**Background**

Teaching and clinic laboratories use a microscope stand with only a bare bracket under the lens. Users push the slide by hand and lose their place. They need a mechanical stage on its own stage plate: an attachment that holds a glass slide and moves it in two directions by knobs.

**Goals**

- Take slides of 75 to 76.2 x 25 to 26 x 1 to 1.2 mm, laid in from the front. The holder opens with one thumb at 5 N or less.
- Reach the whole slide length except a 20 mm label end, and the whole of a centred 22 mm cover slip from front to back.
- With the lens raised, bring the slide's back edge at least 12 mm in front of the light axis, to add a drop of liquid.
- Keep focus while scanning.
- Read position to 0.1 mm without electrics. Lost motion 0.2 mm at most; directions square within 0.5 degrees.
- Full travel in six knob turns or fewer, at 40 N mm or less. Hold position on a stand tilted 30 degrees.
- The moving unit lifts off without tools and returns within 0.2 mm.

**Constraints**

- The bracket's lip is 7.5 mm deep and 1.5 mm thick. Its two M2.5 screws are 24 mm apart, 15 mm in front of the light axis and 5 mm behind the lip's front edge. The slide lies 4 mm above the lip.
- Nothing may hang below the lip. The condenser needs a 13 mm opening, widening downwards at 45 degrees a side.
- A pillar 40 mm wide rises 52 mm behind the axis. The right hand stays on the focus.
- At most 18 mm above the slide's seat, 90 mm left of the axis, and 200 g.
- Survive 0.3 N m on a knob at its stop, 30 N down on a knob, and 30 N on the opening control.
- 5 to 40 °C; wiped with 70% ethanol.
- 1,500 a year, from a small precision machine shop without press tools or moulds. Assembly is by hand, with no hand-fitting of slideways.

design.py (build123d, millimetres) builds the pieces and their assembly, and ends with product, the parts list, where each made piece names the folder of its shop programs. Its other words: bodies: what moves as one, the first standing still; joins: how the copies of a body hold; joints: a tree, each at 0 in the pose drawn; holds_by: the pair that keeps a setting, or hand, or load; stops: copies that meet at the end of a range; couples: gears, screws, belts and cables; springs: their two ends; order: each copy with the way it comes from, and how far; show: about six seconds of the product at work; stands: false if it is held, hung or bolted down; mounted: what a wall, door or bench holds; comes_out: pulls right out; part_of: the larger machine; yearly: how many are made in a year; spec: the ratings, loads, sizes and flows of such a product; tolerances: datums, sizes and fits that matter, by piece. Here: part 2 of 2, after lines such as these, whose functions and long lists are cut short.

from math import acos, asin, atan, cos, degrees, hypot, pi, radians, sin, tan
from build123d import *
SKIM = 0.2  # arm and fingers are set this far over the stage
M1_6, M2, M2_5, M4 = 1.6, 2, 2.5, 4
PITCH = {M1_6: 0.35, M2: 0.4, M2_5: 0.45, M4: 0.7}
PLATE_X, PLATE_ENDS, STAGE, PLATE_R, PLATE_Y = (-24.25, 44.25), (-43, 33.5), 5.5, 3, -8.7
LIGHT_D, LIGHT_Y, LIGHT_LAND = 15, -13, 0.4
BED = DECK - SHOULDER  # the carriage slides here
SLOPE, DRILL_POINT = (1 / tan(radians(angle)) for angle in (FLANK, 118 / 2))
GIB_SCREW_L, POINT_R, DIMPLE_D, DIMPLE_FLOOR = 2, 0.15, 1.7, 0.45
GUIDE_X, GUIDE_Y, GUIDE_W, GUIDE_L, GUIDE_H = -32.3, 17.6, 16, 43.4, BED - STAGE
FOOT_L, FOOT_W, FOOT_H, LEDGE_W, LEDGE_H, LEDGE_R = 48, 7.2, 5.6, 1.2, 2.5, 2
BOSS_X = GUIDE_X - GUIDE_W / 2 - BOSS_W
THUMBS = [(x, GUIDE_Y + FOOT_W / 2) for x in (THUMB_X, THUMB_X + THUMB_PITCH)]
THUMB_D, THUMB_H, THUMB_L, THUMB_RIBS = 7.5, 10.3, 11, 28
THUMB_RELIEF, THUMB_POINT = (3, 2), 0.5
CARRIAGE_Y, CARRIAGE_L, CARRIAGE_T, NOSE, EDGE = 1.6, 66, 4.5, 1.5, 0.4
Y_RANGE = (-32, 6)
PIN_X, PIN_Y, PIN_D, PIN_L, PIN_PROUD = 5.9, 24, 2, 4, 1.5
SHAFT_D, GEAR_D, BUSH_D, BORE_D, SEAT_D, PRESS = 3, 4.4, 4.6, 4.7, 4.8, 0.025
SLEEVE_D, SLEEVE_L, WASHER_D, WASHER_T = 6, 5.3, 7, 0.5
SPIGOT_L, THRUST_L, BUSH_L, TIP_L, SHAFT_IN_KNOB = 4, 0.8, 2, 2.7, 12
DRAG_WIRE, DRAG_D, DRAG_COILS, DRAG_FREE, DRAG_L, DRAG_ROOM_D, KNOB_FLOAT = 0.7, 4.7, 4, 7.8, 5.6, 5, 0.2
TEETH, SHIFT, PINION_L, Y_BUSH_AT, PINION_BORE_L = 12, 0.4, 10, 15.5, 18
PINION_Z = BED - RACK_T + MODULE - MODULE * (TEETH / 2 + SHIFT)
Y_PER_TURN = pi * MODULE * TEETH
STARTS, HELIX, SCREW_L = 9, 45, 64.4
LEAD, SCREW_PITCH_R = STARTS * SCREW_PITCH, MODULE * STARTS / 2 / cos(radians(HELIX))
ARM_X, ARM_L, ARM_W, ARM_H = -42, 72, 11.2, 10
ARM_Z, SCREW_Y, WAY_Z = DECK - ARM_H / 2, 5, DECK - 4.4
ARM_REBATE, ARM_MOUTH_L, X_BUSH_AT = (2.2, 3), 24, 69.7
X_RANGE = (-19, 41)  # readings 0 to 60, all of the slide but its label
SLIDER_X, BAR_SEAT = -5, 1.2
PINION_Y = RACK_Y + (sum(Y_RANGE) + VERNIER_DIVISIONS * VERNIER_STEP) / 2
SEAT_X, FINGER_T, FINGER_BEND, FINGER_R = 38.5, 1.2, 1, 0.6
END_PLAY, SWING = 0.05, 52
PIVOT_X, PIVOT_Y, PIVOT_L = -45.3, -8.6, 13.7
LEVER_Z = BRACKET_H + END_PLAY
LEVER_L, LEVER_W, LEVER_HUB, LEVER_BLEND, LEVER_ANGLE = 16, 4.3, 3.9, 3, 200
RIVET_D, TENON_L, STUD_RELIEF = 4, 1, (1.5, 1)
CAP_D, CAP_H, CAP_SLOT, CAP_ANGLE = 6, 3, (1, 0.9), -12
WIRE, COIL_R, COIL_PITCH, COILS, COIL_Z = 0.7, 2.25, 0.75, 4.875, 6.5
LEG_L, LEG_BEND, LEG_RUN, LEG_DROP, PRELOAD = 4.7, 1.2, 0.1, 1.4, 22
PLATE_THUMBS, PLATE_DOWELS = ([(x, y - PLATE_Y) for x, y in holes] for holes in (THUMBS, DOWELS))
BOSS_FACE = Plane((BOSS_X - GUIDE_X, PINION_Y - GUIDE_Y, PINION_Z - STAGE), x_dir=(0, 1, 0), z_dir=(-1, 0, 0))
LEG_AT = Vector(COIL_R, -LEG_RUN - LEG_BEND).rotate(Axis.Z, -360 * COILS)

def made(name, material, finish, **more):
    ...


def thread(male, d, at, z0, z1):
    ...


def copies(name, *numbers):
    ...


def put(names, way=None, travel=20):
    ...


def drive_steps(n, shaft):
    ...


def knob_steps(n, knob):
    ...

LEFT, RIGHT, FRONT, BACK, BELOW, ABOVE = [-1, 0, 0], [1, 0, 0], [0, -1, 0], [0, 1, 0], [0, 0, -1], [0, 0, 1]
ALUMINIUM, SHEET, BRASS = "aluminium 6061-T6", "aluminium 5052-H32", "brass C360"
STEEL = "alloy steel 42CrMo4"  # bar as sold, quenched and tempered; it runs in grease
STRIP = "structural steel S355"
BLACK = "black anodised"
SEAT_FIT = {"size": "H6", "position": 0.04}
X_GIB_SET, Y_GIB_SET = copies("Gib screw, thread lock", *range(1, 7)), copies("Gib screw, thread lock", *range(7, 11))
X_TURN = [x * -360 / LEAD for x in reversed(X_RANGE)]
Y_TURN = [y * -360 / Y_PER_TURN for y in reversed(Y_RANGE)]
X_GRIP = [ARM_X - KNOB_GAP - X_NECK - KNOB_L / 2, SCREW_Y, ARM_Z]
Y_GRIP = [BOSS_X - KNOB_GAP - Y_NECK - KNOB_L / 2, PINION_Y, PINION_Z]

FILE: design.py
X_WASHER_AT = Vector(ARM_X - SLEEVE_L - WASHER_T, SCREW_Y, ARM_Z)
Y_WASHER_AT = Vector(BOSS_X - SLEEVE_L - WASHER_T, PINION_Y, PINION_Z)
PIVOT_AT = Vector(PIVOT_X, PIVOT_Y, STAGE + SKIM)
LEVER_GRIP = PIVOT_AT + Vector(LEVER_L - LEVER_W / 2, LEVER_HUB - LEVER_W / 2, LEVER_Z + FINGER_T / 2).rotate(Axis.Z, LEVER_ANGLE)
THUMB_TURN = [360 * (THUMB_L - FOOT_H - washer) / PITCH[M4] for washer in (WASHER_T, 0)]

product = {
    "name": "Attachable X-Y mechanical stage for a microscope",
    "yearly": 1500,
    "part_of": "microscope",
    "stands": False,
    "mounted": ["Stage plate-1"],  # by two screws that belong to the microscope
    "pieces": {
        **made("Stage plate", ALUMINIUM, BLACK, threads=[thread(False, M4, at, STAGE, 0) for at in PLATE_THUMBS]),
        **made("Foot", ALUMINIUM, BLACK),
        **made("Thumbscrew", BRASS, "nickel", threads=[thread(True, M4, (0, 0), -THUMB_RELIEF[1], -THUMB_L)]),
        **made("Y carriage", ALUMINIUM, BLACK),
        **made("Y rack", BRASS, "brass"),
        **made("Y gib", BRASS, "brass"),
        **made("Y pinion", STEEL, "steel"),
        **made("Y knob", ALUMINIUM, BLACK),
        **made("X arm", ALUMINIUM, BLACK),
        **made("X gib", BRASS, "brass"),
        **made("Lead screw", STEEL, "steel"),
        **made("X knob", ALUMINIUM, BLACK),
        **made("Bearing sleeve", BRASS, "blackened brass"),
        **made("End bush", BRASS, "blackened brass"),
        **made("Thrust collar", STEEL, "steel"),
        **made("Drag spring", "spring steel", "steel"),
        **made("X bar", ALUMINIUM, "aluminium"),
        **made("X slider", BRASS, "brass"),
        **made("Half nut", BRASS, "brass"),
        **made("Fixed finger", STRIP, "nickel"),
        **made("Pivot bracket", ALUMINIUM, "aluminium"),
        **made("Curved finger", STRIP, "nickel"),
        **made("Pivot", "brass C260", "nickel", set=True,
               threads=[thread(True, M2, (0, 0), LEVER_Z + TENON_L + STUD_RELIEF[1], PIVOT_L)]),
        **made("Finger spring", "spring steel", "steel"),  # music wire, stress-relieved after coiling
        **made("Thumb lever", STRIP, "nickel"),
        **made("Pivot nut, thread lock", BRASS, "nickel", threads=[thread(False, M2, (0, 0), 0, CAP_H)]),
        **made("X scale", SHEET, "aluminium"),
        **made("X vernier", SHEET, "aluminium"),
        **made("Y scale", SHEET, "aluminium"),
        **made("Y vernier", SHEET, "aluminium"),
        "Stop pin": {"bought": "grooved pin 2 x 4, steel, DIN 1473", "material": "steel", "finish": "steel", "grams": 0.1},
        "Dowel": {"bought": "ISO2338 2x6"},
        "Knob pin": {"bought": "slotted spring pin ISO 8752 1 x 6, heavy duty, 0.7 kN", "material": "spring steel",
                     "finish": "blackened steel", "grams": 0.02},
        "Thrust washer": {"bought": "ISO7089 M3", "finish": "blackened steel"},
        "Thumbscrew washer": {"bought": "shim ring 4 x 7 x 0.5, steel", "material": "steel strip, cold rolled",
                              "finish": "steel", "grams": 0.1},
        "Gib screw, thread lock": {"bought": "cone-point set screw ISO 4027 M1.6 x 2", "material": "steel", "finish": "blackened steel",
                                   "grams": 0.02, "threads": [thread(True, M1_6, (0, 0), -POINT_R * SLOPE - GIB_SCREW_L, -M1_6 / 2 * SLOPE)]},
        "Scale screw": {"bought": "ISO7045 M1.6x2.5", "finish": "nickel"},
        "Rack screw": {"bought": "ISO7045 M1.6x6", "finish": "nickel"},
        "Bar screw": {"bought": "ISO7045 M2x4", "finish": "nickel"},
        "Arm screw": {"bought": "ISO7045 M2.5x6", "finish": "nickel"},
    },
    "bodies": {
        "frame": ["Stage plate-1", "Foot-1"],
        "carriage": ["Y carriage-1", "Y rack-1", "X arm-1", "X gib-1", *X_GIB_SET, "Bearing sleeve-1", "End bush-1", "Thrust washer-1",
                     "X vernier-1", "Y scale-1", *copies("Scale screw", 3, 4, 5, 6), *copies("Rack screw", 1, 2, 3),
                     *copies("Arm screw", 1, 2)],
        "holder": ["X bar-1", "X slider-1", "Half nut-1", "Fixed finger-1", "Pivot bracket-1", "Finger spring-1", "X scale-1",
                   *copies("Scale screw", 1, 2), *copies("Bar screw", *range(1, 9))],
        "x shaft": ["Lead screw-1", "X knob-1", "Thrust collar-1", "Drag spring-1", "Knob pin-1"],
        "y shaft": ["Y pinion-1", "Y knob-1", "Thrust collar-2", "Drag spring-2", "Knob pin-2"],
        "finger": ["Curved finger-1", "Pivot-1", "Thumb lever-1", "Pivot nut, thread lock-1"],
        "thumbscrew 1": ["Thumbscrew-1"],
        "thumbscrew 2": ["Thumbscrew-2"],
    },
    "joins": [*[[part, host, "press"] for host, parts in {
        "X arm-1": ["Bearing sleeve-1", "End bush-1"], "Foot-1": ["Bearing sleeve-2", "End bush-2", "Stop pin-1", "Dowel-1", "Dowel-2"],
        "Lead screw-1": ["Thrust collar-1", "Knob pin-1"], "Y pinion-1": ["Thrust collar-2", "Knob pin-2"],
        "X knob-1": ["Knob pin-1"], "Y knob-1": ["Knob pin-2"]}.items() for part in parts], ["Pivot-1", "Curved finger-1", "stake"]],
    "tolerances": {  # sleeves and bushes are 0.009 to 0.025 tight; their seats are placed from the guide faces, which sets each mesh
        "Bearing sleeve": {"features": [{"at": [(SEAT_D + PRESS) / 2, 0, SPIGOT_L / 2], "size": "h6"}]},
        "End bush": {"features": [{"at": [(BUSH_D + PRESS) / 2, 0, BUSH_L / 2], "size": "h6"}]},
        "X arm": {"datums": [[ARM_L / 2, 0, ARM_H / 2 - EDGE], [ARM_L / 2, SCREW_Y, ARM_H / 2], [0, ARM_W - EDGE, 0]],
                  "features": [{"at": [x, SCREW_Y, 0], **SEAT_FIT} for x in (SPIGOT_L / 2, X_BUSH_AT + BUSH_L / 2)]},
        "Foot": {"datums": [[PIN_X, GUIDE_L / 2, GUIDE_H], [0, 0, LEDGE_H], [BOSS_FACE.origin.X, BOSS_FACE.origin.Y, EDGE]],
                 "features": [{"at": BOSS_FACE.offset(-x).origin, **SEAT_FIT} for x in (SPIGOT_L / 2, Y_BUSH_AT + BUSH_L / 2)]},
    },
    "joints": [
        {"name": "y", "type": "slide", "on": "frame", "moves": "carriage", "at": [GUIDE_X, PINION_Y, BED], "axis": BACK, "range": Y_RANGE},
        {"name": "x", "type": "slide", "on": "carriage", "moves": "holder", "at": [SLIDER_X, 0, WAY_Z], "axis": RIGHT, "range": X_RANGE},
        {"name": "y knob", "type": "hinge", "on": "frame", "moves": "y shaft", "at": [BOSS_X, PINION_Y, PINION_Z], "axis": RIGHT,
         "range": Y_TURN, "holds_by": ["Drag spring-2", "Thrust washer-2"]},
        {"name": "x knob", "type": "hinge", "on": "carriage", "moves": "x shaft", "at": [ARM_X, SCREW_Y, ARM_Z], "axis": RIGHT,
         "range": X_TURN, "holds_by": ["Drag spring-1", "Thrust washer-1"]},
        {"name": "finger", "type": "hinge", "on": "holder", "moves": "finger", "at": PIVOT_AT, "axis": BELOW, "range": [0, SWING]},
        *[{"name": f"thumbscrew {n}", "type": "screw", "on": "frame", "moves": f"thumbscrew {n}", "at": [*at, STAGE], "axis": ABOVE,
           "pitch": PITCH[M4], "range": [0, THUMB_TURN[n - 1]], "comes_out": True} for n, at in enumerate(THUMBS, 1)],
    ],
    "stops": [
        *[{"joint": "y", "at": end, "between": ["Y carriage-1", "Stop pin-1"]} for end in Y_RANGE],
        *[{"joint": "x", "at": end, "between": ["Half nut-1", "X arm-1"]} for end in X_RANGE],
        {"joint": "finger", "at": 0, "between": ["Curved finger-1", "Pivot bracket-1"]},
        {"joint": "finger", "at": SWING, "between": ["Thumb lever-1", "Pivot bracket-1"]},
    ],
    "couples": [
        {"follows": "y", "drive": "y knob", "ratio": -Y_PER_TURN / 360, "between": ["Y rack-1", "Y pinion-1"]},
        {"follows": "x", "drive": "x knob", "ratio": -LEAD / 360, "starts": STARTS, "between": ["Half nut-1", "Lead screw-1"]},
    ],
    "springs": [{"copy": "Finger spring-1", "from": ["holder", PIVOT_AT + (COIL_R, LEG_L, COIL_Z)],
                 "to": ["finger", PIVOT_AT + LEG_AT + (0, 0, SKIM)]},
                *[{"copy": f"Drag spring-{n}", "from": [fixed, at], "to": [shaft, at - (DRAG_L, 0, 0)]}
                  for n, fixed, shaft, at in ((1, "carriage", "x shaft", X_WASHER_AT), (2, "frame", "y shaft", Y_WASHER_AT))]],
    "order": [
        {"group": "y unit", "steps": [
            put("Foot-1"), put("Stop pin-1", ABOVE), put(copies("Dowel", 1, 2), BELOW), put("End bush-2", LEFT), *drive_steps(2, "Y pinion-1"),
            put("Y rack-1", BACK, 60), put("Y carriage-1", ABOVE), put(copies("Rack screw", 1, 2, 3), ABOVE),
            put("Y gib-1", BACK, 55), put(Y_GIB_SET, LEFT, 12), put("Y scale-1", ABOVE), put(copies("Scale screw", 5, 6), ABOVE),
            put("Y vernier-1", ABOVE), put(copies("Scale screw", 7, 8), LEFT), *knob_steps(2, "Y knob-1")]},
        {"group": "riveted finger", "steps": [put("Curved finger-1"), put("Pivot-1", ABOVE)]},
        {"group": "clip", "steps": [
            put("Pivot bracket-1"), put("Finger spring-1", BELOW), put("@riveted finger", BELOW),
            put("Thumb lever-1", ABOVE), put("Pivot nut, thread lock-1", ABOVE)]},
        {"group": "x unit", "steps": [
            put("X arm-1"), put("End bush-1", RIGHT), *drive_steps(1, "Lead screw-1"), *knob_steps(1, "X knob-1"),
            put("X slider-1", RIGHT, 70), put("Half nut-1", FRONT), put("X bar-1", FRONT), put(copies("Bar screw", 1, 2, 3, 4), FRONT),
            put("X gib-1", RIGHT, 90), put(X_GIB_SET, BELOW), put("Fixed finger-1", FRONT), put(copies("Bar screw", 5, 6), FRONT),
            put("@clip", FRONT), put(copies("Bar screw", 7, 8), FRONT),
            put("X scale-1", ABOVE), put("X vernier-1", ABOVE), put(copies("Scale screw", 1, 2, 3, 4), ABOVE)]},
        put("@y unit"), put("@x unit", BELOW, 30), put(copies("Arm screw", 1, 2), ABOVE),
        put("Stage plate-1", BELOW), put("Thumbscrew washer-1", ABOVE), put(copies("Thumbscrew", 1, 2), ABOVE),
    ],
    "show": [
        {"move": {"finger": SWING}, "seconds": 0.8},
        {"move": {"finger": 0}, "seconds": 0.6},
        {"move": {"y knob": 360}, "seconds": 1.2},
        {"move": {"x knob": 540}, "seconds": 1},
        {"move": {"x knob": -690}, "seconds": 1.6},
        {"move": {"x knob": 0, "y knob": 0}, "seconds": 1.2},
    ],
    "spec": {
        "mates": [],
        "wetted": [],  # only the slide touches the sample
        "meets": ["ethanol"],
        "range_c": [5, 40],
        "work": [{"drive": "x knob", "by": "finger", "out": "x", "travel": 60, "newtons": 1},
                 {"drive": "y knob", "by": "finger", "out": "y", "travel": 38, "newtons": 1}],
        # Fingers forcing a knob or the lever against its stop; the thin blades bear about 5 N at their tips
        "loads": [{"joint": "x knob", "newton_metres": 0.3}, {"joint": "y knob", "newton_metres": 0.3},
                  {"joint": "finger", "newtons": 30}, {"on": "X knob-1", "newtons": 30, "way": BELOW, "at": X_GRIP}],
        "acts": [
            {"act": "tighten thumbscrew", "joint": "thumbscrew 2", "from": THUMB_TURN[1], "to": 0, "grip": "Thumbscrew-2",
             "at": [*THUMBS[1], STAGE + FOOT_H + THUMB_H / 2], "hold": "Foot-1",
             "by": [["Thumbscrew-2", "Stage plate-1"], ["Thumbscrew-2", "Foot-1"]],
             "curve": [[THUMB_TURN[1], 2], [15, 2], [0, 150]], "source": "usual finger torque"},
            {"act": "open slide finger", "joint": "finger", "from": 0, "to": SWING, "grip": "Thumb lever-1", "at": LEVER_GRIP,
             "hold": "Stage plate-1", "by": ["Finger spring-1"], "curve": [[0, 1.1], [SWING, 3.3]], "source": "worked"},
            {"act": "lay in or draw out the slide", "mate": "slide", "at": [0, PLATE_Y + LIGHT_Y, STAGE], "hold": "Stage plate-1",
             "by": ["glass sliding on the plate"], "curve": [[0, 0.05], [30, 0.05]], "source": "worked"},
            {"act": "ease finger shut", "joint": "finger", "from": SWING, "to": 0, "grip": "Thumb lever-1", "at": LEVER_GRIP,
             "hold": "Stage plate-1", "by": ["Finger spring-1"], "curve": [[SWING, -3], [0, -0.9]], "source": "worked"},
            {"act": "scan sideways", "joint": "x knob", "from": X_TURN[1], "to": X_TURN[0], "grip": "X knob-1", "at": X_GRIP,
             "hold": "Stage plate-1", "by": [["Drag spring-1", "Thrust washer-1"], ["Thrust collar-1", "Bearing sleeve-1"], "grease"],
             "curve": [[X_TURN[1], 21], [X_TURN[1] - 5, 17], [X_TURN[0], 17]], "source": "worked"},
            {"act": "scan front to back", "joint": "y knob", "from": Y_TURN[0], "to": Y_TURN[1], "grip": "Y knob-1", "at": Y_GRIP,
             "hold": "Stage plate-1", "by": [["Drag spring-2", "Thrust washer-2"], ["Thrust collar-2", "Bearing sleeve-2"], "grease"],
             "curve": [[Y_TURN[0], 21], [Y_TURN[0] + 5, 17], [Y_TURN[1], 17]], "source": "worked"},
        ],
    },
}
